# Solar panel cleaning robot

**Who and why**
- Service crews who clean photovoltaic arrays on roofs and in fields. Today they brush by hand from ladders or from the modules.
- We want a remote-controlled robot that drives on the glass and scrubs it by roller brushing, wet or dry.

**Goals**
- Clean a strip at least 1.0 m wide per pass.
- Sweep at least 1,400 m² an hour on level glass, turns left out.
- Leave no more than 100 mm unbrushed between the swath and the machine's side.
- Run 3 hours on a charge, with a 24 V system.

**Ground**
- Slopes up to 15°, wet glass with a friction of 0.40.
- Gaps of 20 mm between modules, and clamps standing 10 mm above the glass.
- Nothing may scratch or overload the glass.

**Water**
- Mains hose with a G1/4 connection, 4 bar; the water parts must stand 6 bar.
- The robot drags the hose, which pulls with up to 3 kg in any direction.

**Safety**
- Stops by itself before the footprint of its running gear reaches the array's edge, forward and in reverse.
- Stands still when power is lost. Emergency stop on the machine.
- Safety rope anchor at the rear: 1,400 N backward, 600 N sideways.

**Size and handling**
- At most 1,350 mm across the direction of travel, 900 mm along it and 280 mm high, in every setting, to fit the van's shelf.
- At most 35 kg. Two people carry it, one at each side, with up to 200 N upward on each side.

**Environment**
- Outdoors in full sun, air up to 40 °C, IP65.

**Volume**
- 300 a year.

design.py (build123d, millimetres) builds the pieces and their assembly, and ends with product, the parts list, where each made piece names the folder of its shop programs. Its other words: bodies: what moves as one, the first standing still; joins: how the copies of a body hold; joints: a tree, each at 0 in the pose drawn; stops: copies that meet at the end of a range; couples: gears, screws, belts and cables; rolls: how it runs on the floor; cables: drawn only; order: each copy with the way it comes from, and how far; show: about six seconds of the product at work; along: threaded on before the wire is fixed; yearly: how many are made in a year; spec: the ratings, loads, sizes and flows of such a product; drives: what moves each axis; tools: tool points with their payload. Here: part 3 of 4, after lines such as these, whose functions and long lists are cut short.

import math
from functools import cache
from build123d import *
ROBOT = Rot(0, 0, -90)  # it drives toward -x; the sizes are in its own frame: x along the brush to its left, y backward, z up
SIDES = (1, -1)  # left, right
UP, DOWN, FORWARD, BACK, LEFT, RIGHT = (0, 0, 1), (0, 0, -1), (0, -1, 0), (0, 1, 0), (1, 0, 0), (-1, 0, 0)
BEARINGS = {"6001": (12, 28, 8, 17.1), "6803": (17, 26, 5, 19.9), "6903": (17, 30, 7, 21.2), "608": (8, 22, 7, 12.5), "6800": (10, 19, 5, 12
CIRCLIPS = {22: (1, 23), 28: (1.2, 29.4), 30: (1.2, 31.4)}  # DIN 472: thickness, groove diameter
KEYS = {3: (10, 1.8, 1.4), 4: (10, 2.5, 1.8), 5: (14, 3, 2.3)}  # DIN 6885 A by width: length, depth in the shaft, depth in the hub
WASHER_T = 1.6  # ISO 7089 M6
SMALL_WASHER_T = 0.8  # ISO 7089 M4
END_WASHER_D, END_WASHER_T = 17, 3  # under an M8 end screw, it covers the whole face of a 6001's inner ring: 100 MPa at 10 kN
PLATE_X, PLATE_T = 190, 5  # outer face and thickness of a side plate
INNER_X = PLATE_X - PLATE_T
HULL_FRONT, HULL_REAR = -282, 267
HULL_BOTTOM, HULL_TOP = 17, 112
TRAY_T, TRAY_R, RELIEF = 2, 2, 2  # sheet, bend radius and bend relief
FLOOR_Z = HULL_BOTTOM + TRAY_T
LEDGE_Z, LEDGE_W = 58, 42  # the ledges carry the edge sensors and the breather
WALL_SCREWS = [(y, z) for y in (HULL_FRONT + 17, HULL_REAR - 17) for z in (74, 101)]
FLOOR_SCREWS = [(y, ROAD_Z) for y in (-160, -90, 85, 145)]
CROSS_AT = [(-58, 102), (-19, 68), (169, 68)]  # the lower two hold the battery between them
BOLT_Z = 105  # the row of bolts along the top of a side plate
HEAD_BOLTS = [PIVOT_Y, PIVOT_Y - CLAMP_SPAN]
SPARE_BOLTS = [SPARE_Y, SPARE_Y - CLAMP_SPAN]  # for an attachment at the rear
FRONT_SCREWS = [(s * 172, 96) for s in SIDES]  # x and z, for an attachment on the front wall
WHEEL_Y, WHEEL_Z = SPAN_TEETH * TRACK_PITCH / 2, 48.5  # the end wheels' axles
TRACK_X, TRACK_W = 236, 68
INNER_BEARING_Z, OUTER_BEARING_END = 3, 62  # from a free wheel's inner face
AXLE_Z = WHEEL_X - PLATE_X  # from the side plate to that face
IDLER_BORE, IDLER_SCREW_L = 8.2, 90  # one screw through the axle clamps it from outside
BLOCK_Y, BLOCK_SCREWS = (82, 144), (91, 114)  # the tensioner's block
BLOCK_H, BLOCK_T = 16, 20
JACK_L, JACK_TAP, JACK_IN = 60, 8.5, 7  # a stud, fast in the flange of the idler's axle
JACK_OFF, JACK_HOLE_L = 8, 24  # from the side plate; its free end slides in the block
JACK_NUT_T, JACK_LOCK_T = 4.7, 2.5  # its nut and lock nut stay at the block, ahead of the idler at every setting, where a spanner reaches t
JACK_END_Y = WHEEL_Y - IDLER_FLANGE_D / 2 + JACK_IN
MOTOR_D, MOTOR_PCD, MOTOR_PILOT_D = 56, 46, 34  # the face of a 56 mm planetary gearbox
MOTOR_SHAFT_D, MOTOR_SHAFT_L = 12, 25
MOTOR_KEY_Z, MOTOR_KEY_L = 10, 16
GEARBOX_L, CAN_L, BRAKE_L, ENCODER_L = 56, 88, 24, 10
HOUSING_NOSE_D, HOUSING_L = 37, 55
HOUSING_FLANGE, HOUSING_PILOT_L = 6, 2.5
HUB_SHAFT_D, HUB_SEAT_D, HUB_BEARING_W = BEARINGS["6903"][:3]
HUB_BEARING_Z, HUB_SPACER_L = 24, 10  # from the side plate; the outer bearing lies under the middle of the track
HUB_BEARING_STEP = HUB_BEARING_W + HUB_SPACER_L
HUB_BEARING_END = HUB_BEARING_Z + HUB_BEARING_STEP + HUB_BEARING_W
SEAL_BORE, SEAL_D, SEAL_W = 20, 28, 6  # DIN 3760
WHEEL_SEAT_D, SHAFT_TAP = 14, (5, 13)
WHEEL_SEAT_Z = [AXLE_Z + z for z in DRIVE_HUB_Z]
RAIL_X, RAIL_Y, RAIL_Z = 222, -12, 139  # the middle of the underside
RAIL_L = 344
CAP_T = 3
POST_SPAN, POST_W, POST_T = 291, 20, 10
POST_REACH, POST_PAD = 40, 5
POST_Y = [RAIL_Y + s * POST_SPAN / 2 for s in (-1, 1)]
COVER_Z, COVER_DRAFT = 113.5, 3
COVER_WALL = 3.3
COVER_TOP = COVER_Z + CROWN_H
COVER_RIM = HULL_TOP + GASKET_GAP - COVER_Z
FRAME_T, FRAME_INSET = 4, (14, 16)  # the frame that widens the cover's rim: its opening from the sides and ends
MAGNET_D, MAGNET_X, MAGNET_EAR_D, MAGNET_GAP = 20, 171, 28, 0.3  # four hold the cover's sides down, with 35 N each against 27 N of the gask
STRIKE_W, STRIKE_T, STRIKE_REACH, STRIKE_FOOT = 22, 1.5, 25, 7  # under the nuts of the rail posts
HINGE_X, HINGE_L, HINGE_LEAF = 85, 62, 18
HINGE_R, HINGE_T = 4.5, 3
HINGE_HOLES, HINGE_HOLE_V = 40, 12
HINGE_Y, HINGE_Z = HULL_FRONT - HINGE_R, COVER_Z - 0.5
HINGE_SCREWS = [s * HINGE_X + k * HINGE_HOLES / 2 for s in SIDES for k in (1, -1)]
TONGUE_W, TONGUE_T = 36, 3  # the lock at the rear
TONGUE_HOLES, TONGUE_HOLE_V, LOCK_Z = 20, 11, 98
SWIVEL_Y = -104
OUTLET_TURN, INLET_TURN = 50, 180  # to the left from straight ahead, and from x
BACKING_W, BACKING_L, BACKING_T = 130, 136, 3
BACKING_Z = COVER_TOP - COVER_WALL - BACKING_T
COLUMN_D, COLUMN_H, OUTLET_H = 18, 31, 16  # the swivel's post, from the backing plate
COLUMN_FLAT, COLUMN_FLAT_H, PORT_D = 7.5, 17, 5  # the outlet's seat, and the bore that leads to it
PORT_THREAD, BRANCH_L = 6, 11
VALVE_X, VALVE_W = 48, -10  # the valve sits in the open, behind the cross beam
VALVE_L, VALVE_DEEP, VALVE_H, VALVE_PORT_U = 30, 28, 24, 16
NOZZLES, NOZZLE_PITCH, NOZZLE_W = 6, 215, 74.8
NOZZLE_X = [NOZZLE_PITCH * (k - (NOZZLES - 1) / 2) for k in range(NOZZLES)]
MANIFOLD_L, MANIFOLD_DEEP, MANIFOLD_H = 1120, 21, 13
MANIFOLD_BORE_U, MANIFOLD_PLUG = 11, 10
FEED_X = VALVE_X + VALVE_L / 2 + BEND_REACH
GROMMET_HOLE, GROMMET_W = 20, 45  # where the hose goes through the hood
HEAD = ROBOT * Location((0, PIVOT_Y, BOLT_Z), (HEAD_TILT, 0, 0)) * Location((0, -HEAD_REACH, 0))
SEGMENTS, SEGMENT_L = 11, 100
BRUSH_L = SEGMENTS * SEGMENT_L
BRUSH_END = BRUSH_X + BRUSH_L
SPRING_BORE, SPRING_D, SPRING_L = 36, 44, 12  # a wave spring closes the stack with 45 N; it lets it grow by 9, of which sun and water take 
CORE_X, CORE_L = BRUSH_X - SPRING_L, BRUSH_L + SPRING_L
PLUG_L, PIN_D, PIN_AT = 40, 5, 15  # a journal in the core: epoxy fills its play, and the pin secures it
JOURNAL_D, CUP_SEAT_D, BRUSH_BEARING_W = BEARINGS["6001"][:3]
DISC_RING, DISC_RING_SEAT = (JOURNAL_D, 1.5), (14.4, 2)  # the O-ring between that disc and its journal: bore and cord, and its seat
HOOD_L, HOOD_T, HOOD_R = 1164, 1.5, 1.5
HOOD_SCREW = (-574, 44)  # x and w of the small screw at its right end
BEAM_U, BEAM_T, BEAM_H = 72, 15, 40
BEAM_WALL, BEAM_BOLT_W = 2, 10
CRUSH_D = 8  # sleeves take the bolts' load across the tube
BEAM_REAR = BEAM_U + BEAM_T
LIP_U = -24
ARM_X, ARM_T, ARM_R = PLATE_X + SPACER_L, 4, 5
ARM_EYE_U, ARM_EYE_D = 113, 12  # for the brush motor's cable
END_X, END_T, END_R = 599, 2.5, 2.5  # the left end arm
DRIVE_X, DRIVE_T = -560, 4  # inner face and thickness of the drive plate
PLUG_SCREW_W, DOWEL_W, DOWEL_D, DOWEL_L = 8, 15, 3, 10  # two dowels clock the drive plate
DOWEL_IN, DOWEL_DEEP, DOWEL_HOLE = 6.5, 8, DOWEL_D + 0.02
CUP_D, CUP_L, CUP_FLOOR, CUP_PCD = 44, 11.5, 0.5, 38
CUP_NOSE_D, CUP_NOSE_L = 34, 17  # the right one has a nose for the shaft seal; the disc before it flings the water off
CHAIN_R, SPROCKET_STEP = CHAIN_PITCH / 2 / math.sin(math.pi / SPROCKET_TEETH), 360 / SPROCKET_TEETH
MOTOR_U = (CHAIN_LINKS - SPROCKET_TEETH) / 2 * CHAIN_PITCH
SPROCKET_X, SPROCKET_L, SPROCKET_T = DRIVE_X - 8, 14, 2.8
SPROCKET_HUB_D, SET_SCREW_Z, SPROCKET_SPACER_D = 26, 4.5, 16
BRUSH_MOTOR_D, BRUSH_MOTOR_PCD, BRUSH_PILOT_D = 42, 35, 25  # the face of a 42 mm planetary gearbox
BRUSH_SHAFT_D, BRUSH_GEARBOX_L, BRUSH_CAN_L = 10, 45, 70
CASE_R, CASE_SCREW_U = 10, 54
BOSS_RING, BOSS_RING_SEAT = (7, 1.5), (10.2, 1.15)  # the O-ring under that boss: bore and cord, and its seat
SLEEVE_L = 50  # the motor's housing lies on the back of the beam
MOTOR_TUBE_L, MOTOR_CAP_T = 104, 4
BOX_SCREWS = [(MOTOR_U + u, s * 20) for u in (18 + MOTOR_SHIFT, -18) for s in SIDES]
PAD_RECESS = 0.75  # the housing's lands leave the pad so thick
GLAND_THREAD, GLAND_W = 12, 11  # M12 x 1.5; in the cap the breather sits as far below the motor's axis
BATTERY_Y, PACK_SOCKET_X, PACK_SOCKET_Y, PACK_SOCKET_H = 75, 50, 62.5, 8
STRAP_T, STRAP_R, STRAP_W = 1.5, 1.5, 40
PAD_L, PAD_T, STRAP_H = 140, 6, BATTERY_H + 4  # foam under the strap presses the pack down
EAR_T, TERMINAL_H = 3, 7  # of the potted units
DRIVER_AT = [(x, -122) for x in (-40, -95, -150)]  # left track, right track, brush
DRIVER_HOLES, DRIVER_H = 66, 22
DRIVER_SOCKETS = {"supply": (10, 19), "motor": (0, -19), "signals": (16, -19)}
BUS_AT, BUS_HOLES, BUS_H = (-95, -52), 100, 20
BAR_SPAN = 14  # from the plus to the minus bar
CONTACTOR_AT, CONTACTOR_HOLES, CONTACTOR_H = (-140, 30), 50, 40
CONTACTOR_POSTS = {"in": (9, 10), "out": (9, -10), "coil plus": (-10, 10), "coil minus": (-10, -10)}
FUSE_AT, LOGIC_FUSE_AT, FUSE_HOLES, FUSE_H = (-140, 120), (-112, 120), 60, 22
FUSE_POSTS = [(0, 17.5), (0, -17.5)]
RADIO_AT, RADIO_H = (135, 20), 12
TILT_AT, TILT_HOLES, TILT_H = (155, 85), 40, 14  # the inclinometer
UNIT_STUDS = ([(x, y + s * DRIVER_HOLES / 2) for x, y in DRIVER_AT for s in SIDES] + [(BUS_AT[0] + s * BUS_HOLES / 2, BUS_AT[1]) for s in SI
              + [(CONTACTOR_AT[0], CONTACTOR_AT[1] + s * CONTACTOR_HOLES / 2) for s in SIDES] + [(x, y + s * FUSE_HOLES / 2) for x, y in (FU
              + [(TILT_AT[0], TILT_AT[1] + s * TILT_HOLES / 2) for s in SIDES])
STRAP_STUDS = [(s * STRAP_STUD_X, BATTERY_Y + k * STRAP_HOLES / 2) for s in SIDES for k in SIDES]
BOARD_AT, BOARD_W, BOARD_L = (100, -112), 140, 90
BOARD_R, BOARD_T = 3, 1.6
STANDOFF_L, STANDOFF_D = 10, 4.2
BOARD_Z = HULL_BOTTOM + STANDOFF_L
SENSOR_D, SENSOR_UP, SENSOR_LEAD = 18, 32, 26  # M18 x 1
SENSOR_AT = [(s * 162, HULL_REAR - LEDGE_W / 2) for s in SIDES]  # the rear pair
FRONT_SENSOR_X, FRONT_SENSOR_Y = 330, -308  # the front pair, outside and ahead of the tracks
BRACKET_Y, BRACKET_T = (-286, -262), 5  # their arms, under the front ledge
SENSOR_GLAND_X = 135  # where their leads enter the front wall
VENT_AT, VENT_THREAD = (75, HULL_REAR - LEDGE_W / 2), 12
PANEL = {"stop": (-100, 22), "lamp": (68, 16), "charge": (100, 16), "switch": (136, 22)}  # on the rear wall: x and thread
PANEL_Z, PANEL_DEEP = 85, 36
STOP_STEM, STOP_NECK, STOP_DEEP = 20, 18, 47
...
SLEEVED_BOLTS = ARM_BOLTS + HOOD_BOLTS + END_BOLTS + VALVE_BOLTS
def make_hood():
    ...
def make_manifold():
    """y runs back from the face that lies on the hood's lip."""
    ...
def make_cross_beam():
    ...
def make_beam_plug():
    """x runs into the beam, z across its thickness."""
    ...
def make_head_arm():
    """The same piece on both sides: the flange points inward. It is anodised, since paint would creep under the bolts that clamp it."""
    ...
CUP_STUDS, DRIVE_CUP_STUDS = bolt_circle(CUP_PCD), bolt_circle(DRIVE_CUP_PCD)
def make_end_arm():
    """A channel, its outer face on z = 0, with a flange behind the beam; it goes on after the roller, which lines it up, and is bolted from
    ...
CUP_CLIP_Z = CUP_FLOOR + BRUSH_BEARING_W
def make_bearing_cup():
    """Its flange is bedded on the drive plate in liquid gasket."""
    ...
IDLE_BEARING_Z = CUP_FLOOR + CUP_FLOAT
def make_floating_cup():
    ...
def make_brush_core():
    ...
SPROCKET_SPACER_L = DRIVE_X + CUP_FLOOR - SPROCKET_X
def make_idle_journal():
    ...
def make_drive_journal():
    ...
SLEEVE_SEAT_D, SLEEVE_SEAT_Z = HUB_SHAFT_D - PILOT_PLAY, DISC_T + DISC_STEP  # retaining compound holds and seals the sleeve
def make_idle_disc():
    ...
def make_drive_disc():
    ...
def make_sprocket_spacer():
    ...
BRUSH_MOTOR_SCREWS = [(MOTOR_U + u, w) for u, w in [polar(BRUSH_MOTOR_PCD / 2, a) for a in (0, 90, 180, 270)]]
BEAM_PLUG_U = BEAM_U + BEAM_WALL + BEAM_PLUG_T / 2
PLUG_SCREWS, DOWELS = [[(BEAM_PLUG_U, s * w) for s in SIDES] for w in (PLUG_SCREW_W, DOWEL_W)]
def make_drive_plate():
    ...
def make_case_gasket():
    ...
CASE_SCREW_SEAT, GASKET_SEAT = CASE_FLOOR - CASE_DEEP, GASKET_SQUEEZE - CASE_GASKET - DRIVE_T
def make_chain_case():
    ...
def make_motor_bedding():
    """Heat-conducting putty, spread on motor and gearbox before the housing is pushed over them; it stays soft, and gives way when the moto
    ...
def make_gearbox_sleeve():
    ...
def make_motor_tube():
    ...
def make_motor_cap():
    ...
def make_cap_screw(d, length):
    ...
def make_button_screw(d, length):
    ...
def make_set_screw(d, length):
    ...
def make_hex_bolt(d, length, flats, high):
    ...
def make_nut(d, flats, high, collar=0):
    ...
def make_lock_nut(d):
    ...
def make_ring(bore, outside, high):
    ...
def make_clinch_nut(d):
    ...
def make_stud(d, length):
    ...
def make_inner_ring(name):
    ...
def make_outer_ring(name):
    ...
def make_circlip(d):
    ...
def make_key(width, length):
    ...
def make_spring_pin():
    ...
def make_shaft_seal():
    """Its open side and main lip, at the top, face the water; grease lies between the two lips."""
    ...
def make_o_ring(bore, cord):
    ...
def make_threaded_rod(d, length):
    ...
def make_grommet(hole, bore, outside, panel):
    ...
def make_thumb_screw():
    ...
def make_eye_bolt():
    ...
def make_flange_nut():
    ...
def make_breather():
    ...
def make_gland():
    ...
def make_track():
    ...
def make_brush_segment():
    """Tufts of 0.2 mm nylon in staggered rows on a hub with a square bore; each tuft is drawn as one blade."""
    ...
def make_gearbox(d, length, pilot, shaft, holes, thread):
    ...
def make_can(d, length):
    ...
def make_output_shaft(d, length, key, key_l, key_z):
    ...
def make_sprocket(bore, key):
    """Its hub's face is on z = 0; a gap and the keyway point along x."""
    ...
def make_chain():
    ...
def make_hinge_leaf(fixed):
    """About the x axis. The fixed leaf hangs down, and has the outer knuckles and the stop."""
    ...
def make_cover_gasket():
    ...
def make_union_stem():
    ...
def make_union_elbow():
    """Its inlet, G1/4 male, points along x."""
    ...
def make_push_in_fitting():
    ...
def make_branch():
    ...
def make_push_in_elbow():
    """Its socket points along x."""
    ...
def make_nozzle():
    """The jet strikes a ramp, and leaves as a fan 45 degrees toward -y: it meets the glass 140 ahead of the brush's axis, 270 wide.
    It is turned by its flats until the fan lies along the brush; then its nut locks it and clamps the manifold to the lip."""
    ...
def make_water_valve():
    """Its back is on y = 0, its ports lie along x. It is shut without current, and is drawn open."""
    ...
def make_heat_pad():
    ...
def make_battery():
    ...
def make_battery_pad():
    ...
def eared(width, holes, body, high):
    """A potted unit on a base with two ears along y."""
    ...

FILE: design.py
def make_motor_driver():
    with BuildPart() as driver:
        add(eared(44, DRIVER_HOLES, 52, DRIVER_H - TERMINAL_H))
        with BuildSketch(Plane.XY.offset(DRIVER_H - TERMINAL_H)):
            with GridLocations(6, 1, 7, 1):
                Rectangle(2, 24)  # cooling fins
            with Locations(DRIVER_SOCKETS["supply"], DRIVER_SOCKETS["motor"]):  # keyed sockets
                Rectangle(20, 10)
            with Locations(DRIVER_SOCKETS["signals"]):
                Rectangle(9, 6)
        extrude(amount=TERMINAL_H)
    return driver.part


def make_bus_block():
    with BuildPart() as block:
        add(eared(26, BUS_HOLES, 84, BUS_H - TERMINAL_H))
        with BuildSketch(Plane.XY.offset(BUS_H - TERMINAL_H)):
            with GridLocations(BAR_SPAN, 1, 2, 1):
                Rectangle(10, 82)  # the plus and the minus bar
        extrude(amount=TERMINAL_H)
    return block.part


def posted(width, holes, body, high, posts):
    """A unit with shrouded terminal posts on top."""
    with BuildPart() as unit:
        add(eared(width, holes, body, high - TERMINAL_H))
        with Locations(*posts):
            add(rod(9, high - TERMINAL_H, high))
    return unit.part


def make_contactor():
    return posted(36, CONTACTOR_HOLES, 36, CONTACTOR_H, CONTACTOR_POSTS.values())


def make_fuse_holder():
    return posted(22, FUSE_HOLES, 46, FUSE_H, FUSE_POSTS)


def make_inclinometer():
    return eared(24, TILT_HOLES, 26, TILT_H)


def make_radio_receiver():
    with BuildPart() as radio:
        Box(26, 40, RADIO_H, align=(Align.CENTER, Align.CENTER, Align.MIN))
        fillet(radio.edges().filter_by(Axis.Z), 3)
        with Locations((8, 14, 0)):
            add(rod(4, RADIO_H, 115))  # the aerial reaches up into the plastic cover
    return radio.part


def make_edge_sensor():
    with BuildPart() as sensor:
        revolve(half_section([(0, -SENSOR_UP), (SENSOR_D, -SENSOR_UP, 1), (SENSOR_D, 10, 1), (13, 10), (13, 9), (0, 9)]), Axis.Z)
        add(hexagon(24, 0, 4))
    return sensor.part


def make_panel_part(d, bezel, high, deep):
    with BuildPart() as part:
        revolve(half_section([(0, -deep), (d - 2, -deep), (d - 2, -14), (d, -14, 0.6), (d, 0), (bezel, 0), (bezel, 3, 1), (d - 4, 3), (d - 4, high, 1), (0, high)]), Axis.Z)
    return part.part


def make_stop_body():
    with BuildPart() as body:
        revolve(half_section([(0, -STOP_NECK), (20, -STOP_NECK), (20, -13), (22, -13, 0.6), (22, 0), (29.5, 0), (29.5, 11, 1), (18, 11), (18, STOP_STEM), (0, STOP_STEM)]), Axis.Z)
    return body.part


def make_stop_head():
    with BuildPart() as head:
        revolve(half_section([(0, 0), (18, 0), (30, 7), (30, 19, 3), (0, 19)]), Axis.Z)
    return head.part


def make_stop_contacts():
    with BuildPart() as block:
        Box(38, 30, STOP_DEEP - STOP_NECK, align=(Align.CENTER, Align.CENTER, Align.MAX))
    return block.part


def make_head_plug():
    """A keyed elbow plug; its ring screws onto the socket."""
    with BuildPart() as plug:
        revolve(half_section([(SOCKET_THREAD - 4, 3.5), (20, 3.5, 0.6), (20, 15, 0.6), (16, 15), (16, 28, 2), (0, 28), (0, PLUG_NOSE), (SOCKET_THREAD - 4, PLUG_NOSE)]), Axis.Z)
        with Locations(place((0, 0, 21), BACK)):
            add(rod(11, 0, PLUG_BOOT))
    return plug.part


# ---------------------------------------------------------------- assembly

def lift(z):
    return Pos(0, 0, z)


def both(x, points):
    """Outward at each (y, z): all on the left, then all on the right."""
    return [ROBOT * side(s, x, y, z) for s in SIDES for y, z in points]


def hull(x, y, z, way=UP, across=None):
    return ROBOT * place((x, y, z), way, LEFT if way == UP else across)


def head(x, u, w, way, across=None):
    return HEAD * place((x, u, w), way, across)


HUBS, IDLERS, ROADS = both(PLATE_X, [(-WHEEL_Y, WHEEL_Z)]), both(PLATE_X, [(WHEEL_Y, WHEEL_Z)]), both(PLATE_X, ROAD_AT)
MOTORS = [p * lift(-PLATE_T) for p in HUBS]
JACKS = [hull(s * (PLATE_X + JACK_OFF), 0, WHEEL_Z, BACK, UP) for s in SIDES]
BOLTS = {name: [(y, BOLT_Z) for y in ys] for name, ys in (("head", HEAD_BOLTS), ("spare", SPARE_BOLTS), ("post", POST_Y))}
DRIVE_END = HEAD * side(1, DRIVE_X, 0, 0)
CUPS = [HEAD * side(1, END_X - END_T, 0, 0) * FLIP, DRIVE_END]
BRUSH_ENDS = [HEAD * side(1, BRUSH_END, 0, 0, 90), HEAD * side(-1, -CORE_X, 0, 0, 90)]
BRUSH_MOTOR = HEAD * side(-1, -DRIVE_X, MOTOR_U, 0)
BRUSH_SHAFT = BRUSH_MOTOR * Rot(0, 0, 90 + SPROCKET_STEP / 2)
SPROCKETS = [BRUSH_ENDS[1] * lift(CORE_X - SPROCKET_X), BRUSH_SHAFT * lift(DRIVE_X - SPROCKET_X)]
BRUSH_SHAFT_L = DRIVE_X - SPROCKET_X + SPROCKET_L
MOTOR_CAP = DRIVE_END * lift(SLEEVE_L + MOTOR_TUBE_L + MOTOR_CAP_T)
GLAND, DRIVE_BREATHER = [MOTOR_CAP * Pos(MOTOR_U, s * GLAND_W) for s in SIDES]
POST, UNION = ROBOT * POST_PLACE, hull(0, SWIVEL_Y, BACKING_Z + BACKING_T + COLUMN_H)
SKIRT = [ROBOT * p for p in SKIRT_SCREWS]
BRANCH = POST * place((COLUMN_FLAT, 0, OUTLET_H), LEFT, BACK)
FITTINGS = [BRANCH * lift(BRANCH_L), head(FEED_X, LIP_U + HOOD_T + MANIFOLD_DEEP, NOZZLE_W, BACK, LEFT)]
VALVE = HEAD * Pos(VALVE_X, BEAM_REAR, VALVE_W)
VALVE_PORTS = [VALVE * place((s * VALVE_L / 2, VALVE_PORT_U, 0), (s, 0, 0), UP) for s in (-1, 1)]  # inlet, outlet
REAR_WALL = {name: hull(x, HULL_REAR, PANEL_Z, BACK, LEFT) for name, (x, d) in PANEL.items()}
HEAD_SOCKET, SIGNAL_SOCKET = [hull(x, HULL_FRONT, SOCKET_Z, FORWARD, LEFT) for x in (SOCKET_X, SIGNAL_X)]
SENSOR_GLANDS = [hull(s * SENSOR_GLAND_X, HULL_FRONT, SOCKET_Z, FORWARD, LEFT) for s in SIDES]
SENSORS = [hull(s * FRONT_SENSOR_X, FRONT_SENSOR_Y, LEDGE_Z - BRACKET_T, DOWN, LEFT) for s in SIDES] + [hull(x, y, LEDGE_Z, DOWN, LEFT) for x, y in SENSOR_AT]
BREATHER = hull(*VENT_AT, LEDGE_Z, DOWN, LEFT)
BRUSH_BEARINGS = [p * lift(z) for p, z in zip(CUPS, (IDLE_BEARING_Z, CUP_FLOOR))]
ARM_EYE = head(-ARM_X - ARM_T / 2, ARM_EYE_U, 0, LEFT)

BEHIND_WALL = lift(-TRAY_T) * FLIP
BEAM_NUTS = [(x, w, BEAM_REAR + t) for bolts, t in ((ARM_BOLTS, ARM_T), (HOOD_BOLTS, 0)) for x, w in bolts]

if __name__ == "__main__":
    side_plate, cross_member, arm_spacer, rail, rail_cap, rail_post = make_side_plate(), make_cross_member(), make_arm_spacer(), make_rail(), make_rail_cap(), make_rail_post()
    track, drive_wheel, idler_wheel, road_wheel, idler_axle, road_axle = make_track(), make_drive_wheel(), make_idler_wheel(), make_road_wheel(), make_idler_axle(), make_road_axle()
    drive_housing, drive_shaft, shaft_seal, tension_block = make_drive_housing(), make_drive_shaft(), make_shaft_seal(), make_tension_block()
    gearbox = make_gearbox(MOTOR_D, GEARBOX_L, MOTOR_PILOT_D, MOTOR_SHAFT_D, bolt_circle(MOTOR_PCD), 5)
    motor_can, brake, encoder = make_can(MOTOR_D - 4, CAN_L), make_can(MOTOR_D - 6, BRAKE_L), make_can(MOTOR_D - 18, ENCODER_L)
    motor_shaft = make_output_shaft(MOTOR_SHAFT_D, MOTOR_SHAFT_L, 4, MOTOR_KEY_L, MOTOR_KEY_Z + PLATE_T)
    head_arm, segment, nozzle, fitting, spring_pin = make_head_arm(), make_brush_segment(), make_nozzle(), make_push_in_fitting(), make_spring_pin()
    fixed_leaf, moving_leaf, driver, sensor = make_hinge_leaf(True), make_hinge_leaf(False), make_motor_driver(), make_edge_sensor()
    hub_spacer, seal_sleeve, slide_nut, slot_cap, strike = make_hub_spacer(), make_seal_sleeve(), make_slide_nut(), make_slot_cap(), make_magnet_strike()
    sensor_bracket, push_in_elbow, flange_nut, end_washer, gland, breather = make_sensor_bracket(), make_push_in_elbow(), make_flange_nut(), make_end_washer(), make_gland(), make_breather()
    washer_m4, washer_m5, washer_m6, nut_plate = make_ring(4.3, 9, SMALL_WASHER_T), make_ring(5.3, 10, 1), make_ring(6.4, 12, WASHER_T), make_nut_plate()
    assembly = Compound(children=[
        # hull
        ROBOT * make_hull_tray(),  # Hull tray-1
        *[ROBOT * side(1, x, 0, 0) * side_plate for x in (INNER_X, -PLATE_X)],  # Side plate
        ROBOT * make_seam_seal(1),  # Left seam seal-1
        ROBOT * make_seam_seal(-1),  # Right seam seal-1
        *[p * make_button_screw(5, 10) for p in both(PLATE_X, WALL_SCREWS)],  # Wall screw
        *[p * make_button_screw(5, 10) for p in both(PLATE_X, FLOOR_SCREWS)],  # Floor screw
        *[p * BEHIND_WALL * make_clinch_nut(5) for p in both(INNER_X, WALL_SCREWS + FLOOR_SCREWS)],  # Tray nut
        *[hull(x, HULL_FRONT, z, FORWARD) * make_button_screw(5, 10) for x, z in FRONT_SCREWS],  # Front screw
        *[hull(x, HULL_FRONT + TRAY_T, z, BACK) * make_clinch_nut(5) for x, z in FRONT_SCREWS],  # Front nut
        *[ROBOT * side(1, 0, y, z) * cross_member for y, z in CROSS_AT],  # Cross member
        *[p * make_button_screw(5, 16) for p in both(PLATE_X, CROSS_AT)],  # Cross screw
        *[p * arm_spacer for p in both(PLATE_X, BOLTS["head"]) + both(PLATE_X, BOLTS["spare"])],  # Arm spacer
        *[p * washer_m6 for p in both(ARM_X, BOLTS["spare"])],  # Spare washer
        *[p * make_cap_screw(6, 20) for p in both(ARM_X + WASHER_T, BOLTS["spare"])],  # Spare bolt
        *[p * FLIP * nut_plate for p in both(INNER_X, [(sum(ys) / 2, BOLT_Z) for ys in (HEAD_BOLTS, SPARE_BOLTS)])],  # Nut plate
        # track drives
        *[p * gearbox for p in MOTORS],  # Track gearbox
        *[p * lift(-GEARBOX_L) * motor_can for p in MOTORS],  # Track motor
        *[p * lift(-GEARBOX_L - CAN_L) * brake for p in MOTORS],  # Track brake
        *[p * lift(-GEARBOX_L - CAN_L - BRAKE_L) * encoder for p in MOTORS],  # Track encoder
        *[p * motor_shaft for p in MOTORS],  # Track motor shaft
        *[p * Pos(MOTOR_SHAFT_D / 2 - KEYS[4][1], 0, MOTOR_KEY_Z) * make_key(4, MOTOR_KEY_L) for p in HUBS],  # Motor key
        *[p * drive_housing for p in HUBS],  # Drive housing
        *[p * make_cap_screw(5, 20) for p in both(PLATE_X + HOUSING_FLANGE, MOTOR_SCREWS)],  # Motor screw
        *[p * lift(HUB_BEARING_Z + k * HUB_BEARING_STEP) * make_outer_ring("6903") for p in HUBS for k in (0, 1)],  # Hub bearing outer ring
        *[p * lift(HUB_BEARING_Z + k * HUB_BEARING_STEP) * make_inner_ring("6903") for p in HUBS for k in (0, 1)],  # Hub bearing inner ring
        *[p * lift(HUB_BEARING_Z - CIRCLIPS[HUB_SEAT_D][0]) * make_circlip(HUB_SEAT_D) for p in HUBS],  # Housing circlip
        *[p * drive_shaft for p in HUBS],  # Drive shaft
        *[p * lift(HUB_BEARING_Z + HUB_BEARING_W) * hub_spacer for p in HUBS],  # Hub spacer
        *[p * seal_sleeve for p in [hub * lift(HUB_BEARING_END) for hub in HUBS] + [BRUSH_ENDS[1] * lift(SLEEVE_SEAT_Z)]],  # Seal sleeve
        *[p * lift(z - SEAL_W) * shaft_seal for p, z in zip([*HUBS, DRIVE_END], (HOUSING_L, HOUSING_L, CUP_NOSE_L))],  # Shaft seal
        *[p * Pos(WHEEL_SEAT_D / 2 - KEYS[5][1], 0, sum(WHEEL_SEAT_Z) / 2) * make_key(5, KEYS[5][0]) for p in HUBS],  # Wheel key
        *[p * lift(AXLE_Z) * drive_wheel for p in HUBS],  # Drive wheel
        *[p * lift(WHEEL_SEAT_Z[1]) * make_ring(5.5, 18, 2) for p in HUBS],  # Drive wheel washer
        *[p * lift(WHEEL_SEAT_Z[1] + 2) * make_cap_screw(5, 12) for p in HUBS],  # Drive wheel screw
        # idlers and tensioners
        *[p * Rot(0, 0, turn) * idler_axle for p, turn in zip(IDLERS, (180, 0))],  # Idler axle
        *[p * lift(-PLATE_T) * FLIP * slide_nut for p in IDLERS],  # Slide nut
        *[p * FLIP * slot_cap for p in both(INNER_X, [(WHEEL_Y + SLOT_MIDDLE, WHEEL_Z)])],  # Slot cap
        *[p * lift(AXLE_Z) * idler_wheel for p in IDLERS],  # Idler wheel
        *[p * lift(AXLE_Z + INNER_BEARING_Z) * make_outer_ring("6803") for p in IDLERS],  # Idler small bearing outer ring
        *[p * lift(AXLE_Z + INNER_BEARING_Z) * make_inner_ring("6803") for p in IDLERS],  # Idler small bearing inner ring
        *[p * lift(AXLE_Z + OUTER_BEARING_END - BEARINGS["6001"][2]) * make_outer_ring("6001") for p in IDLERS],  # Idler bearing outer ring
        *[p * lift(AXLE_Z + OUTER_BEARING_END - BEARINGS["6001"][2]) * make_inner_ring("6001") for p in IDLERS],  # Idler bearing inner ring
        *[p * lift(AXLE_Z + OUTER_BEARING_END) * make_circlip(28) for p in IDLERS],  # Idler circlip
        *[p * lift(AXLE_Z + OUTER_BEARING_END) * end_washer for p in IDLERS],  # Idler washer
        *[p * lift(AXLE_Z + OUTER_BEARING_END + END_WASHER_T) * make_button_screw(8, IDLER_SCREW_L) for p in IDLERS],  # Idler screw
        *[hull(s * PLATE_X, 0, WHEEL_Z, (s, 0, 0), BACK) * tension_block for s in SIDES],  # Tension block
        *[p * make_cap_screw(5, 35) for p in both(PLATE_X + BLOCK_T, [(y, WHEEL_Z) for y in BLOCK_SCREWS])],  # Block screw
        *[p * FLIP * make_lock_nut(5) for p in both(INNER_X, [(y, WHEEL_Z) for y in BLOCK_SCREWS])],  # Block nut
        *[p * lift(JACK_END_Y) * make_threaded_rod(5, JACK_L) for p in JACKS],  # Jack screw
        *[p * lift(BLOCK_Y[1]) * make_nut(5, 8, JACK_NUT_T) for p in JACKS],  # Jack nut
        *[p * lift(BLOCK_Y[1] + JACK_NUT_T) * make_nut(5, 8, JACK_LOCK_T) for p in JACKS],  # Jack lock nut
        # road wheels
        *[p * road_axle for p in ROADS],  # Road axle
        *[p * lift(-PLATE_T) * BEHIND_WALL * make_ring(6.4, 17, 3) for p in ROADS],  # Road axle washer
        *[p * lift(-PLATE_T - 3) * BEHIND_WALL * make_cap_screw(6, 16) for p in ROADS],  # Road axle bolt
        *[p * lift(AXLE_Z) * road_wheel for p in ROADS],  # Road wheel
        *[p * lift(AXLE_Z + INNER_BEARING_Z) * make_outer_ring("6800") for p in ROADS],  # Road small bearing outer ring
        *[p * lift(AXLE_Z + INNER_BEARING_Z) * make_inner_ring("6800") for p in ROADS],  # Road small bearing inner ring
        *[p * lift(AXLE_Z + OUTER_BEARING_END - BEARINGS["608"][2]) * make_outer_ring("608") for p in ROADS],  # Road bearing outer ring
        *[p * lift(AXLE_Z + OUTER_BEARING_END - BEARINGS["608"][2]) * make_inner_ring("608") for p in ROADS],  # Road bearing inner ring
        *[p * lift(AXLE_Z + OUTER_BEARING_END) * make_circlip(22) for p in ROADS],  # Road circlip
        *[p * lift(AXLE_Z + OUTER_BEARING_END) * washer_m5 for p in ROADS],  # Road wheel washer
        *[p * lift(AXLE_Z + OUTER_BEARING_END + 1) * make_button_screw(5, 10) for p in ROADS],  # Road wheel screw
        *[p * track for p in both(TRACK_X, [(0, WHEEL_Z)])],  # Track
        # rails
        *[hull(s * RAIL_X, RAIL_Y, RAIL_Z, FORWARD, LEFT) * rail for s in SIDES],  # Rail
        *[hull(s * RAIL_X, RAIL_Y + k * (RAIL_L / 2 - CAP_T), RAIL_Z, (0, k, 0), (-k, 0, 0)) * rail_cap for s in SIDES for k in (-1, 1)],  # Rail cap
        *[hull(s * PLATE_X, y, BOLT_Z, (0, -s, 0), (s, 0, 0)) * rail_post for s in SIDES for y in POST_Y],  # Rail post
        *[hull(s * RAIL_X, y, RAIL_Z - POST_PAD, DOWN) * make_button_screw(5, 12) for s in SIDES for y in POST_Y],  # Rail screw
        *[p * make_cap_screw(6, 25) for p in both(PLATE_X + POST_T, BOLTS["post"])],  # Post bolt
        *[hull(s * INNER_X, y, BOLT_Z) * Rot(0, 0, 90 + 90 * s) * strike for s in SIDES for y in POST_Y],  # Magnet strike
        *[p * FLIP * make_lock_nut(6) for p in both(INNER_X - STRIKE_T, BOLTS["post"])],  # Post nut
        # electrics
        *[hull(x, y, HULL_BOTTOM) * make_stud(4, 12) for x, y in UNIT_STUDS + STRAP_STUDS],  # Floor stud
        *[hull(x, y, FLOOR_Z + t) * make_lock_nut(4) for points, t in ((UNIT_STUDS, EAR_T), (STRAP_STUDS, STRAP_T)) for x, y in points],  # Floor nut
        *[hull(x, y, HULL_BOTTOM) * make_ring(3, STANDOFF_D, STANDOFF_L) for x, y in STANDOFF_AT],  # Board standoff
        hull(*BOARD_AT, BOARD_Z) * make_control_board(),  # Control board-1
        *[hull(x, y, BOARD_Z + BOARD_T) * make_button_screw(3, 6) for x, y in STANDOFF_AT],  # Board screw
        *[hull(x, y, FLOOR_Z) * driver for x, y in DRIVER_AT],  # Motor driver
        hull(*BUS_AT, FLOOR_Z) * Rot(0, 0, 90) * make_bus_block(),  # Bus block-1
        hull(*CONTACTOR_AT, FLOOR_Z) * make_contactor(),  # Contactor-1
        hull(*FUSE_AT, FLOOR_Z) * make_fuse_holder(),  # Fuse holder-1
        hull(*LOGIC_FUSE_AT, FLOOR_Z) * make_fuse_holder(),  # Logic fuse-1
        hull(*RADIO_AT, FLOOR_Z) * make_radio_receiver(),  # Radio receiver-1
        hull(*TILT_AT, FLOOR_Z) * make_inclinometer(),  # Inclinometer-1
        hull(0, BATTERY_Y, FLOOR_Z) * make_battery(),  # Battery-1
        hull(0, BATTERY_Y, FLOOR_Z) * make_battery_strap(),  # Battery strap-1
        hull(0, BATTERY_Y, FLOOR_Z + STRAP_H) * make_battery_pad(),  # Battery pad-1
        *[p * sensor for p in SENSORS],  # Edge sensor
        *[p * lift(-t) * FLIP * make_nut(SENSOR_D, 24, 4) for p, t in zip(SENSORS, (BRACKET_T, BRACKET_T, TRAY_T, TRAY_T))],  # Sensor nut
        *[hull(0, 0, LEDGE_Z - BRACKET_T / 2) * Rot(0, turn, 0) * sensor_bracket for turn in (0, 180)],  # Sensor bracket
        *[hull(x, y, LEDGE_Z + TRAY_T, DOWN) * make_stud(5, 16) for x, y in LEDGE_STUDS],  # Bracket stud
        *[hull(x, y, LEDGE_Z - BRACKET_T, DOWN) * make_lock_nut(5) for x, y in LEDGE_STUDS],  # Bracket nut
        *[p * breather for p in (BREATHER, DRIVE_BREATHER)],  # Breather
        *[p * lift(-t) * FLIP * make_nut(VENT_THREAD, 15, 3) for p, t in ((BREATHER, TRAY_T), (DRIVE_BREATHER, MOTOR_CAP_T))],  # Breather nut
        *[p * gland for p in (GLAND, *SENSOR_GLANDS)],  # Cable gland
        *[p * lift(-t) * FLIP * make_nut(GLAND_THREAD, 15, 3) for p, t in zip((GLAND, *SENSOR_GLANDS), (MOTOR_CAP_T, TRAY_T, TRAY_T))],  # Gland nut
        REAR_WALL["switch"] * make_panel_part(22, 27, 5, PANEL_DEEP),  # Main switch-1
        REAR_WALL["stop"] * make_stop_body(),  # Stop button-1
        REAR_WALL["stop"] * BEHIND_WALL * make_ring(22, 29, 6),  # Stop button nut-1
        REAR_WALL["stop"] * lift(-STOP_NECK) * make_stop_contacts(),  # Stop button contacts-1
        REAR_WALL["stop"] * lift(STOP_STEM) * make_stop_head(),  # Stop button head-1
        REAR_WALL["stop"] * make_stop_guard(),  # Stop guard-1
        *[hull(x, HULL_REAR - TRAY_T, z, BACK) * make_stud(4, 12) for x, z in GUARD_STUDS],  # Guard stud
        *[hull(x, HULL_REAR + GUARD_T, z, BACK) * make_lock_nut(4) for x, z in GUARD_STUDS],  # Guard nut
        REAR_WALL["lamp"] * make_panel_part(16, 20, 9, PANEL_DEEP),  # Warning lamp-1
        REAR_WALL["charge"] * make_panel_part(16, 20, 12, PANEL_DEEP),  # Charge socket-1
        HEAD_SOCKET * make_panel_part(SOCKET_THREAD, 20, PLUG_NOSE, SOCKET_DEEP),  # Head socket-1
        HEAD_SOCKET * make_head_plug(),  # Head plug-1
        SIGNAL_SOCKET * make_panel_part(SOCKET_THREAD, 20, PLUG_NOSE, SOCKET_DEEP),  # Signal socket-1
        SIGNAL_SOCKET * make_head_plug(),  # Signal plug-1
        REAR_WALL["switch"] * BEHIND_WALL * make_nut(22, 26, 4),  # Switch nut-1
        REAR_WALL["lamp"] * BEHIND_WALL * make_ring(16, 20, 4),  # Warning lamp nut-1
        *[p * BEHIND_WALL * make_nut(16, 20, 4) for p in (REAR_WALL["charge"], HEAD_SOCKET, SIGNAL_SOCKET)],  # Socket nut
        hull(0, HULL_REAR, EYE_Z, BACK, LEFT) * make_eye_bolt(),  # Rope eye-1
        hull(0, HULL_REAR - TRAY_T, EYE_Z, FORWARD, LEFT) * make_eye_plate(),  # Eye plate-1
        hull(0, HULL_REAR - TRAY_T - EYE_PLATE_T, EYE_Z, FORWARD, LEFT) * make_lock_nut(EYE_THREAD),  # Rope eye nut-1
        # cover
        hull(0, 0, HULL_TOP) * make_cover_gasket(),  # Cover gasket-1
        hull(0, 0, COVER_Z) * make_cover(),  # Cover-1
        hull(0, 0, COVER_Z + COVER_RIM) * make_rim_frame(),  # Rim frame-1
        *[hull(x, y, COVER_Z + COVER_RIM) * rod(MAGNET_D, 0, FRAME_T) for x, y in MAGNET_AT],  # Cover magnet
        *[hull(s * HINGE_X, HINGE_Y, HINGE_Z) * fixed_leaf for s in SIDES],  # Hinge lower leaf
        *[ROBOT * LEAF_PLACE * Pos(s * HINGE_X, 0, 0) * moving_leaf for s in SIDES],  # Hinge upper leaf
        *[hull(x, HULL_FRONT - HINGE_T, HINGE_Z - HINGE_HOLE_V, FORWARD) * make_cap_screw(4, 8) for x in HINGE_SCREWS],  # Hinge screw
        *[hull(x, HULL_FRONT + TRAY_T, HINGE_Z - HINGE_HOLE_V, BACK) * make_clinch_nut(4) for x in HINGE_SCREWS],  # Hinge nut
        *[p * lift(t) * make_cap_screw(4, 14) for p, t in zip(SKIRT, [HINGE_T] * 4 + [TONGUE_T] * 2)],  # Skirt screw
        *[p * lift(-COVER_WALL) * FLIP * washer_m4 for p in SKIRT],  # Skirt washer
        *[p * lift(-COVER_WALL - SMALL_WASHER_T) * FLIP * make_lock_nut(4) for p in SKIRT],  # Skirt nut
        ROBOT * TONGUE_PLACE * place((0, 0, 0), BACK, RIGHT) * make_cover_tongue(),  # Cover tongue-1
        hull(0, HULL_REAR, LOCK_Z, BACK) * make_thumb_screw(),  # Thumb screw-1
        hull(0, HULL_REAR - TRAY_T, LOCK_Z, FORWARD) * make_clinch_nut(5),  # Thumb screw nut-1
        # swivel
        hull(0, SWIVEL_Y, BACKING_Z) * make_backing_plate(),  # Backing plate-1
        *[hull(x, SWIVEL_Y + y, COVER_TOP) * make_cap_screw(4, 10) for x, y in BACKING_SCREWS],  # Backing screw
        *[hull(x, SWIVEL_Y + y, BACKING_Z) * FLIP * make_clinch_nut(4) for x, y in BACKING_SCREWS],  # Backing nut
        POST * make_swivel_post(),  # Swivel post-1
        *[POST * Pos(x, y, -BACKING_T) * FLIP * make_cap_screw(4, 10) for x, y in COLUMN_SCREWS],  # Swivel screw
        BRANCH * make_branch(),  # Outlet nipple-1
        UNION * Rot(0, 0, POST_TURN) * make_union_stem(),  # Union stem-1
        UNION * Rot(0, 0, INLET_TURN) * make_union_elbow(),  # Union elbow-1
        *[p * fitting for p in FITTINGS],  # Hose fitting
        # brush head: frame and hood
        *[HEAD * Rot(0, turn, 0) * side(1, ARM_X, 0, 0) * head_arm for turn in (0, 180)],  # Head arm
        *[p * washer_m6 for p in both(ARM_X + ARM_T, BOLTS["head"])],  # Head washer
        *[p * make_cap_screw(6, 25) for p in both(ARM_X + ARM_T + WASHER_T, BOLTS["head"])],  # Head bolt
        HEAD * Pos(0, BEAM_U + BEAM_T / 2, 0) * make_cross_beam(),  # Cross beam-1
        head(DRIVE_X, BEAM_PLUG_U, 0, FORWARD, LEFT) * make_beam_plug(),  # Beam plug-1
        *[head(x, BEAM_U, w, BACK) * make_ring(5.3, CRUSH_D, BEAM_T - BEAM_WALL) for x, w in SLEEVED_BOLTS],  # Beam sleeve
        HEAD * make_hood(),  # Hood-1
        *[head(x, BEAM_U - HOOD_T, w, FORWARD) * make_button_screw(5, 30) for x, w in ARM_BOLTS],  # Beam bolt
        *[head(x, BEAM_U - HOOD_T, w, FORWARD) * make_button_screw(5, 25) for x, w in HOOD_BOLTS],  # Hood bolt
        *[head(x, u, w, BACK, UP) * make_lock_nut(5) for x, w, u in BEAM_NUTS],  # Beam nut
        *[head(x, BEAM_U - HOOD_T, w, FORWARD) * make_button_screw(5, 12) for x, w in PLUG_BOLTS],  # Plug bolt
        head(HOOD_SCREW[0], BEAM_U - HOOD_T, HOOD_SCREW[1], FORWARD) * make_button_screw(4, 8),  # Hood end screw-1
        head(HOOD_SCREW[0], BEAM_U, HOOD_SCREW[1], BACK) * make_lock_nut(4),  # Hood end nut-1
        VALVE * make_water_valve(),  # Water valve-1
        *[head(x, BEAM_U - HOOD_T, w, FORWARD) * make_button_screw(5, 25) for x, w in VALVE_BOLTS],  # Valve bolt
        *[p * push_in_elbow for p in VALVE_PORTS],  # Valve elbow
        HEAD * side(1, END_X, 0, 0) * make_end_arm(),  # End arm-1
        *[head(x, BEAM_REAR + END_T, w, BACK) * washer_m5 for x, w in END_BOLTS],  # End arm washer
        *[head(x, BEAM_REAR + END_T + 1, w, BACK) * make_button_screw(5, 25) for x, w in END_BOLTS],  # End arm bolt
        *[head(x, BEAM_U - HOOD_T, w, FORWARD) * make_clinch_nut(5) for x, w in END_BOLTS],  # End arm nut
        HEAD * Pos(0, LIP_U + HOOD_T, NOZZLE_W) * make_manifold(),  # Manifold-1
        *[head(s * (MANIFOLD_L / 2 - 0.5), LIP_U + HOOD_T + MANIFOLD_BORE_U, NOZZLE_W, (s, 0, 0)) * make_set_screw(8, 8) for s in SIDES],  # Manifold plug
        *[head(x, LIP_U, NOZZLE_W, FORWARD, LEFT) * nozzle for x in NOZZLE_X],  # Nozzle
        *[head(x, LIP_U, NOZZLE_W, FORWARD, LEFT) * flange_nut for x in NOZZLE_X],  # Nozzle nut
        head(FEED_X, BEAM_U - HOOD_T / 2, GROMMET_W, BACK) * make_grommet(GROMMET_HOLE, 15, 25, HOOD_T),  # Hose grommet-1
        ARM_EYE * make_grommet(ARM_EYE_D, 8, 14, ARM_T),  # Cable grommet-1
        # brush head: roller
        CUPS[0] * make_floating_cup(),  # Floating cup-1
        CUPS[1] * make_bearing_cup(),  # Bearing cup-1
        *[p * Pos(x, y, -t) * make_stud(3, 20) for p, t, studs in zip(CUPS, (END_T, DRIVE_T), (CUP_STUDS, DRIVE_CUP_STUDS)) for x, y in studs],  # Cup stud
        *[p * Pos(x, y, CUP_L) * make_lock_nut(3) for p, studs in zip(CUPS, (CUP_STUDS, DRIVE_CUP_STUDS)) for x, y in studs],  # Cup nut
        *[p * make_outer_ring("6001") for p in BRUSH_BEARINGS],  # Brush bearing outer ring
        *[p * make_inner_ring("6001") for p in BRUSH_BEARINGS],  # Brush bearing inner ring
        CUPS[1] * lift(CUP_CLIP_Z) * make_circlip(CUP_SEAT_D),  # Cup circlip-1
        BRUSH_ENDS[0] * lift(-CORE_L / 2) * make_brush_core(),  # Brush core-1
        *[BRUSH_ENDS[0] * lift(k * SEGMENT_L - BRUSH_L) * segment for k in range(SEGMENTS)],  # Brush segment
        BRUSH_ENDS[1] * lift(-SPRING_L) * make_ring(SPRING_BORE, SPRING_D, SPRING_L),  # Stack spring-1
        BRUSH_ENDS[0] * make_idle_journal(),  # Idle journal-1
        BRUSH_ENDS[1] * make_drive_journal(),  # Drive journal-1
        *[p * place((0, 0, -PIN_AT), LEFT) * spring_pin for p in BRUSH_ENDS],  # Journal pin
        BRUSH_ENDS[0] * make_idle_disc(),  # Idle disc-1
        BRUSH_ENDS[1] * make_drive_disc(),  # Drive disc-1
        BRUSH_ENDS[1] * lift(DISC_RING_SEAT[1] - DISC_RING[1] / 2) * make_o_ring(*DISC_RING),  # Disc O-ring-1
        BRUSH_BEARINGS[0] * FLIP * end_washer,  # Brush end washer-1

        BRUSH_BEARINGS[0] * FLIP * lift(END_WASHER_T) * make_button_screw(8, 16),  # Brush end screw-1
        # brush head: drive
        DRIVE_END * make_drive_plate(),  # Drive plate-1
        *[DRIVE_END * Pos(u, w, -DRIVE_T) * FLIP * make_button_screw(5, 16) for u, w in PLUG_SCREWS],  # Drive plate screw
        *[DRIVE_END * Pos(u, w, DOWEL_IN - DOWEL_L) * rod(DOWEL_D, 0, DOWEL_L) for u, w in DOWELS],  # Plate dowel
        head(DRIVE_X + SLEEVE_L + MOTOR_TUBE_L / 2, BEAM_REAR + PAD_RECESS, 0, FORWARD, LEFT) * make_heat_pad(),  # Heat pad-1
        BRUSH_MOTOR * make_gearbox(BRUSH_MOTOR_D, BRUSH_GEARBOX_L, BRUSH_PILOT_D, BRUSH_SHAFT_D, [(u - MOTOR_U, w) for u, w in BRUSH_MOTOR_SCREWS], 4),  # Brush gearbox-1
        BRUSH_MOTOR * lift(-BRUSH_GEARBOX_L) * make_can(BRUSH_MOTOR_D, BRUSH_CAN_L),  # Brush motor-1
        BRUSH_SHAFT * make_output_shaft(BRUSH_SHAFT_D, BRUSH_SHAFT_L, 3, KEYS[3][0], BRUSH_SHAFT_L - SPROCKET_L / 2),  # Brush motor shaft-1
        *[DRIVE_END * Pos(u, w, -DRIVE_T) * FLIP * washer_m4 for u, w in BRUSH_MOTOR_SCREWS],  # Brush motor washer
        *[DRIVE_END * Pos(u, w, -DRIVE_T - SMALL_WASHER_T) * FLIP * Rot(0, 0, 30) * make_hex_bolt(4, 12, 7, 2.8) for u, w in BRUSH_MOTOR_SCREWS],  # Brush motor screw
        SPROCKETS[0] * lift(-SPROCKET_SPACER_L) * make_sprocket_spacer(),  # Sprocket spacer-1
        SPROCKETS[0] * make_sprocket(JOURNAL_D, 4),  # Brush sprocket-1
        SPROCKETS[1] * make_sprocket(BRUSH_SHAFT_D, 3),  # Motor sprocket-1
        SPROCKETS[0] * Pos(JOURNAL_D / 2 - KEYS[4][1], 0, SPROCKET_L / 2) * make_key(4, KEYS[4][0]),  # Brush key-1
        SPROCKETS[1] * Pos(BRUSH_SHAFT_D / 2 - KEYS[3][1], 0, SPROCKET_L / 2) * make_key(3, KEYS[3][0]),  # Brush motor key-1
        *[p * place((0, d / 2 + 6, SET_SCREW_Z), BACK) * make_set_screw(4, 6) for p, d in zip(SPROCKETS, (JOURNAL_D, BRUSH_SHAFT_D))],  # Sprocket set screw
        SPROCKETS[0] * lift(SPROCKET_L) * make_ring(5.3, 15, 1),  # Sprocket washer-1
        SPROCKETS[0] * lift(SPROCKET_L + 1) * make_button_screw(5, 10),  # Sprocket screw-1
        HEAD * side(1, SPROCKET_X - SPROCKET_L + SPROCKET_T / 2, 0, 0) * make_chain(),  # Chain-1
        DRIVE_END * lift(-DRIVE_T) * make_case_gasket(),  # Case gasket-1
        DRIVE_END * make_chain_case(),  # Chain case-1
        DRIVE_END * Pos(CASE_SCREW_U, 0, -DRIVE_T - BOSS_RING_SEAT[1] / 2) * make_o_ring(*BOSS_RING),  # Case O-ring-1
        DRIVE_END * Pos(CASE_SCREW_U, 0, CASE_SCREW_SEAT) * FLIP * make_cap_screw(5, 40),  # Case screw-1
        DRIVE_END * Pos(CASE_SCREW_U, 0, 0) * make_clinch_nut(5),  # Case nut-1
        DRIVE_END * make_gearbox_sleeve(),  # Gearbox sleeve-1
        DRIVE_END * lift(SLEEVE_L) * make_motor_tube(),  # Motor tube-1
        *[DRIVE_END * Pos(u, w, -DRIVE_T) * FLIP * make_cap_screw(4, 65) for u, w in BOX_SCREWS],  # Tube screw
        *[head(x, BEAM_REAR - BEAM_WALL, w, FORWARD) * make_cap_screw(4, 8) for x, w in HOUSING_BOLTS],  # Housing screw
        DRIVE_END * make_motor_bedding(),  # Motor bedding-1
        MOTOR_CAP * lift(-MOTOR_CAP_T) * make_motor_cap(),  # Motor cap-1
        *[MOTOR_CAP * Pos(u, w) * make_button_screw(4, 12) for u, w in BOX_SCREWS],  # Cap screw
    ])


# ---------------------------------------------------------------- product

def each(name, *numbers):
    return [f"{name}-{n}" for n in numbers or (1,)]


def every(name, count):
    return each(name, *range(1, count + 1))


def share(name, k, count):
    """The copies of side k (1 left, 2 right), which has count of them."""
    return each(name, *range((k - 1) * count + 1, k * count + 1))


def copies(k, *names):
    return [f"{name}-{k}" for name in names]


def made(folder, material, finish):
    return {"folder": folder, "material": material, "finish": finish}


def steel(name, finish="stainless steel"):
    return {"bought": name, "finish": finish}


def unit(name, material, finish, grams, *threads, **more):
    return {"bought": name, "material": material, "finish": finish, **({"grams": grams} if grams else {}), **({"threads": list(threads)} if threads else {}), **more}


def thread(male, d, pitch, start, end, x=0, y=0):
    return {"male": male, "d": d, "pitch": pitch, "from": [x, y, start], "to": [x, y, end]}


def circlip(name):
    return unit(name, "stainless spring steel 301", "dark grey steel", None, flexible=True)


def sealed_bearing(size, play):
    bore, outside, wide = BEARINGS[size][:3]
    return unit(f"ball bearing {size}-2RS {play}, {bore} x {outside} x {wide}", "bearing steel 100Cr6", "steel", None)


def key(size):
    return unit(f"parallel key DIN6885 A {size}", "steel C45", "bright steel", None)


def panel_nut(d, pitch, high):
    return unit(f"panel nut M{d} x {pitch}", "brass", "nickel", None, thread(False, d, pitch, 0, high))


BLACK, DARK, ANODISED, NATURAL = "#16181b paint", "#303236 paint", "#141518 anodised aluminium", "#c9cacc anodised aluminium"
SHEET, BAR, PROFILE, STAINLESS = "aluminium 5052-H32", "aluminium 6061-T6", "aluminium 6063-T6", "stainless steel 303"
TRACK_MOTOR = "planetary gear motor 56 mm, 24 V 100 W, 27:1, 125 rpm, 6 N m, with 24 V spring brake and Hall encoder"
BRUSH_GEAR_MOTOR = "planetary gear motor 42 mm, 24 V 120 W, 20:1, 450 rpm, 2 N m, with a thermal switch of 110 C on its winding"
HINGE = "torque hinge 62 x 36, 2.5 N m, with a stop at 90 degrees, for M4"
ROTARY_UNION = "rotary union for water, elbow, G1/8 to G1/4, 10 bar, with two EPDM O-rings, sealant on the thread"
STOP_BUTTON = "emergency stop button 22 mm, 30 mm head, twist release, 1 NC, IP65"
LAMP = "signal lamp 16 mm, LED, 24 V AC/DC 0.5 W, red, IP65"
SPROCKET_TAP = {"male": False, "d": 4, "pitch": 0.7, "from": [0, SPROCKET_HUB_D / 2, SET_SCREW_Z], "to": [0, JOURNAL_D / 2, SET_SCREW_Z]}

PIECES = {
    "Hull tray": made("hull_tray", SHEET, BLACK), "Side plate": made("side_plate", BAR, BLACK), "Cross member": made("cross_member", BAR, "aluminium"),
    "Arm spacer": made("arm_spacer", BAR, ANODISED), "Nut plate": made("nut_plate", "stainless steel 304", "stainless steel"),
    "Battery strap": made("battery_strap", SHEET, "aluminium"), "Control board": made("control_board", "FR4", "green"),
    "Drive housing": made("drive_housing", BAR, ANODISED), "Drive shaft": made("drive_shaft", STAINLESS, "stainless steel"), "Drive wheel": made("drive_wheel", PROFILE, ANODISED),
    "Idler axle": made("idler_axle", STAINLESS, "stainless steel"), "Idler wheel": made("idler_wheel", PROFILE, ANODISED), "Tension block": made("tension_block", BAR, ANODISED),
    "Road axle": made("road_axle", STAINLESS, "stainless steel"), "Road wheel": made("road_wheel", PROFILE, ANODISED),
    "Rail": made("rail", PROFILE, ANODISED), "Rail cap": made("rail_cap", "ASA", "#141518 plastic"), "Rail post": made("rail_post", BAR, ANODISED),
    "Cover": made("cover", "ASA", "#767c86 plastic"), "Cover tongue": made("cover_tongue", "stainless steel 304", "stainless steel"),
    "Backing plate": made("backing_plate", SHEET, "aluminium"), "Swivel post": made("swivel_post", "brass C360", "nickel"),
    "Head arm": made("head_arm", SHEET, ANODISED), "Cross beam": made("cross_beam", PROFILE, ANODISED), "Beam plug": made("beam_plug", BAR, "aluminium"),
    "Hood": made("hood", SHEET, NATURAL), "End arm": made("end_arm", SHEET, BLACK), "Manifold": made("manifold", PROFILE, NATURAL),
    "Bearing cup": made("bearing_cup", BAR, ANODISED), "Brush core": made("brush_core", PROFILE, NATURAL),
    "Idle journal": made("idle_journal", STAINLESS, "stainless steel"), "Drive journal": made("drive_journal", STAINLESS, "stainless steel"),
    "Idle disc": made("idle_disc", BAR, ANODISED), "Drive disc": made("drive_disc", BAR, ANODISED), "Sprocket spacer": made("sprocket_spacer", STAINLESS, "stainless steel"),
    "Drive plate": made("drive_plate", SHEET, ANODISED), "Case gasket": made("case_gasket", "foam", "black rubber"), "Chain case": made("chain_case", "ASA", "#303236 plastic"),
    "Gearbox sleeve": made("gearbox_sleeve", PROFILE, DARK), "Motor tube": made("motor_tube", PROFILE, DARK), "Motor cap": made("motor_cap", SHEET, DARK),
    "Eye plate": made("eye_plate", "stainless steel 304", "stainless steel"), "Slide nut": made("slide_nut", "stainless steel 304", "stainless steel"), "Slot cap": made("slot_cap", "PA12", "black plastic"),
    "Hub spacer": made("hub_spacer", STAINLESS, "stainless steel"), "Seal sleeve": made("seal_sleeve", "stainless steel 420", "stainless steel"), "Floating cup": made("floating_cup", BAR, ANODISED),
    "Rim frame": made("rim_frame", "ASA", "#767c86 plastic"), "Magnet strike": made("magnet_strike", "stainless steel 430", "stainless steel"), "Sensor bracket": made("sensor_bracket", BAR, ANODISED),
    "Stop guard": made("stop_guard", SHEET, BLACK), "Idler washer": made("end_washer", STAINLESS, "stainless steel"), "Brush end washer": made("end_washer", STAINLESS, "dark grey steel"),

    "Track": unit("rubber track: timing belt, pitch 12.7, 84 teeth, 68 wide, aramid cords, guide ridge, ribbed tread of 35 Shore A", "rubber EPDM", "#1c1d20 rubber", 830),
    "Brush segment": unit("roller brush segment 130 x 100 +0/-0.1, soft nylon bristles 0.2, square bore 25", "nylon bristles", "#101114 plastic", 230),
    "Track gearbox": unit(TRACK_MOTOR, "steel and zinc", "steel", 740, *[thread(False, 5, 0.8, 0, -10, x, y) for x, y in bolt_circle(MOTOR_PCD)]),
    "Track motor": unit(TRACK_MOTOR, "zinc steel", "black paint", 880), "Track brake": unit(TRACK_MOTOR, "steel", "zinc steel", 260),
    "Track encoder": unit(TRACK_MOTOR, "PBT-GF30", "black plastic", 20), "Track motor shaft": unit(TRACK_MOTOR, "steel C45", "steel", 32),
    "Brush gearbox": unit(BRUSH_GEAR_MOTOR, "steel and zinc", "steel", 350, *[thread(False, 4, 0.7, 0, -10, u - MOTOR_U, w) for u, w in BRUSH_MOTOR_SCREWS]),
    "Brush motor": unit(BRUSH_GEAR_MOTOR, "zinc steel", "zinc steel", 380), "Brush motor shaft": unit(BRUSH_GEAR_MOTOR, "steel C45", "steel", 20),
    "Brush sprocket": unit("sprocket 04C-1, 17 teeth, bore 12, keyway 4", "steel C45", "blackened steel", 52, SPROCKET_TAP),
    "Motor sprocket": unit("sprocket 04C-1, 17 teeth, bore 10, keyway 3", "steel C45", "blackened steel", 56, SPROCKET_TAP),
    "Chain": unit("roller chain 04C-1, simplex, 52 pitches with connecting link, greased", "steel", "steel", 46),
    "Battery": unit("lithium-ion battery pack 24 V 25 Ah, 7S5P of 21700 cells of 5 Ah and 10 A, with 60 A protection board (BMS) and thermistor, XT90 socket, XT30 charge socket with 10 A fuse", "lithium-ion cells in PVC", "blue plastic", 3300),
    "Motor driver": unit("brushed motor driver, H-bridge, 12 to 36 V, 15 A, 30 A peak, current limit and current output, PWM and direction inputs, potted", "aluminium", "red anodised aluminium", 95),
    "Bus block": unit("terminal block, two bus bars, 60 A, covered", "PA6", "grey plastic", 70),
    "Contactor": unit("DC contactor 50 A, coil 24 V 3 W", "PBT-GF30", "black plastic", 120),
    "Fuse holder": unit("fuse holder with MIDI fuse 40 A, 58 V", "PA6", "black plastic", 35), "Logic fuse": unit("fuse holder with blade fuse 3 A, 58 V", "PA6", "black plastic", 25),
    "Radio receiver": unit("radio receiver 2.4 GHz, 5 V, iBUS serial output with failsafe, 150 m, with aerial", "ABS", "black plastic", 18),
    "Inclinometer": unit("inclinometer, one axis, 30 degrees each way, 5 V 5 mA, output 0.5 to 4.5 V, potted", "PBT-GF30", "black plastic", 20),
    "Edge sensor": unit("ultrasonic proximity sensor M18, 20 to 150 mm, 10 to 30 V, NPN, IP67, with an elbow plug", "PBT-GF30", "black plastic", 30, thread(True, SENSOR_D, 1, 0, 1 - SENSOR_UP)),
    "Main switch": unit("latching push switch 22 mm, 24 V 5 A, IP65", "stainless steel 304", "stainless steel", 40, thread(True, 22, 1, 0, -14)),
    "Stop button": unit(STOP_BUTTON, "PA6", "yellow plastic", 14, thread(True, 22, 1.5, 0, -13)), "Stop button head": unit(STOP_BUTTON, "PA6", "red plastic", 9),
    "Stop button nut": unit(STOP_BUTTON, "PA6", "grey plastic", 4, thread(False, 22, 1.5, 0, 6)), "Stop button contacts": unit(STOP_BUTTON, "PA6", "grey plastic", 17),
    "Warning lamp": unit(LAMP, "PA6", "red plastic", 9, thread(True, 16, 1, 0, -14)), "Warning lamp nut": unit(LAMP, "PA6", "black plastic", 1, thread(False, 16, 1, 0, 4)),
    "Charge socket": unit("circular connector 16 mm, 2 pins, 10 A, panel socket with cap, IP67", "PA6", "black plastic", 14, thread(True, 16, 1, 0, -14)),
    "Head socket": unit("circular connector 16 mm, 2 pins, 15 A, panel socket, IP67", "PA6", "black plastic", 12, thread(True, 16, 1, 0, -14), thread(True, SOCKET_THREAD - 4, 1, PLUG_NOSE, 3.5)),
    "Head plug": unit("circular connector 16 mm, 2 pins, 15 A, keyed elbow plug with screw ring, IP67", "PA6", "black plastic", 18, thread(False, SOCKET_THREAD - 4, 1, 3.5, PLUG_NOSE)),
    "Signal socket": unit("circular connector 16 mm, 3 pins, 3 A, panel socket, IP67", "PA6", "black plastic", 12, thread(True, 16, 1, 0, -14), thread(True, SOCKET_THREAD - 4, 1, PLUG_NOSE, 3.5)),
    "Signal plug": unit("circular connector 16 mm, 3 pins, 3 A, keyed elbow plug with screw ring, IP67", "PA6", "black plastic", 18, thread(False, SOCKET_THREAD - 4, 1, 3.5, PLUG_NOSE)),
    "Breather": unit("membrane breather vent M12 x 1.5, IP67", "PA6", "black plastic", 3, thread(True, VENT_THREAD, 1.5, 0, -8)), "Breather nut": panel_nut(VENT_THREAD, 1.5, 3),
    "Sensor nut": panel_nut(SENSOR_D, 1, 4), "Switch nut": panel_nut(22, 1, 4), "Socket nut": panel_nut(16, 1, 4), "Gland nut": panel_nut(12, 1.5, 3),
    "Hinge lower leaf": unit(HINGE, "zinc", BLACK, 38), "Hinge upper leaf": unit(HINGE, "zinc", BLACK, 26),
    "Cover gasket": unit("soft closed-cell EPDM foam sealing tape, 5 thick, self-adhesive", "foam", "black rubber", 10),
    **dict.fromkeys(("Left seam seal", "Right seam seal"), unit("polyurethane seam sealant, from a cartridge", "rubber", "black rubber", 13)),
    "Heat pad": unit("soft silicone gap pad 100 x 20 x 1, 3 W/mK, self-adhesive, with a slip film", "silicone", "grey rubber", 6), "Cover magnet": steel("MAGNET 20x4", "nickel"),
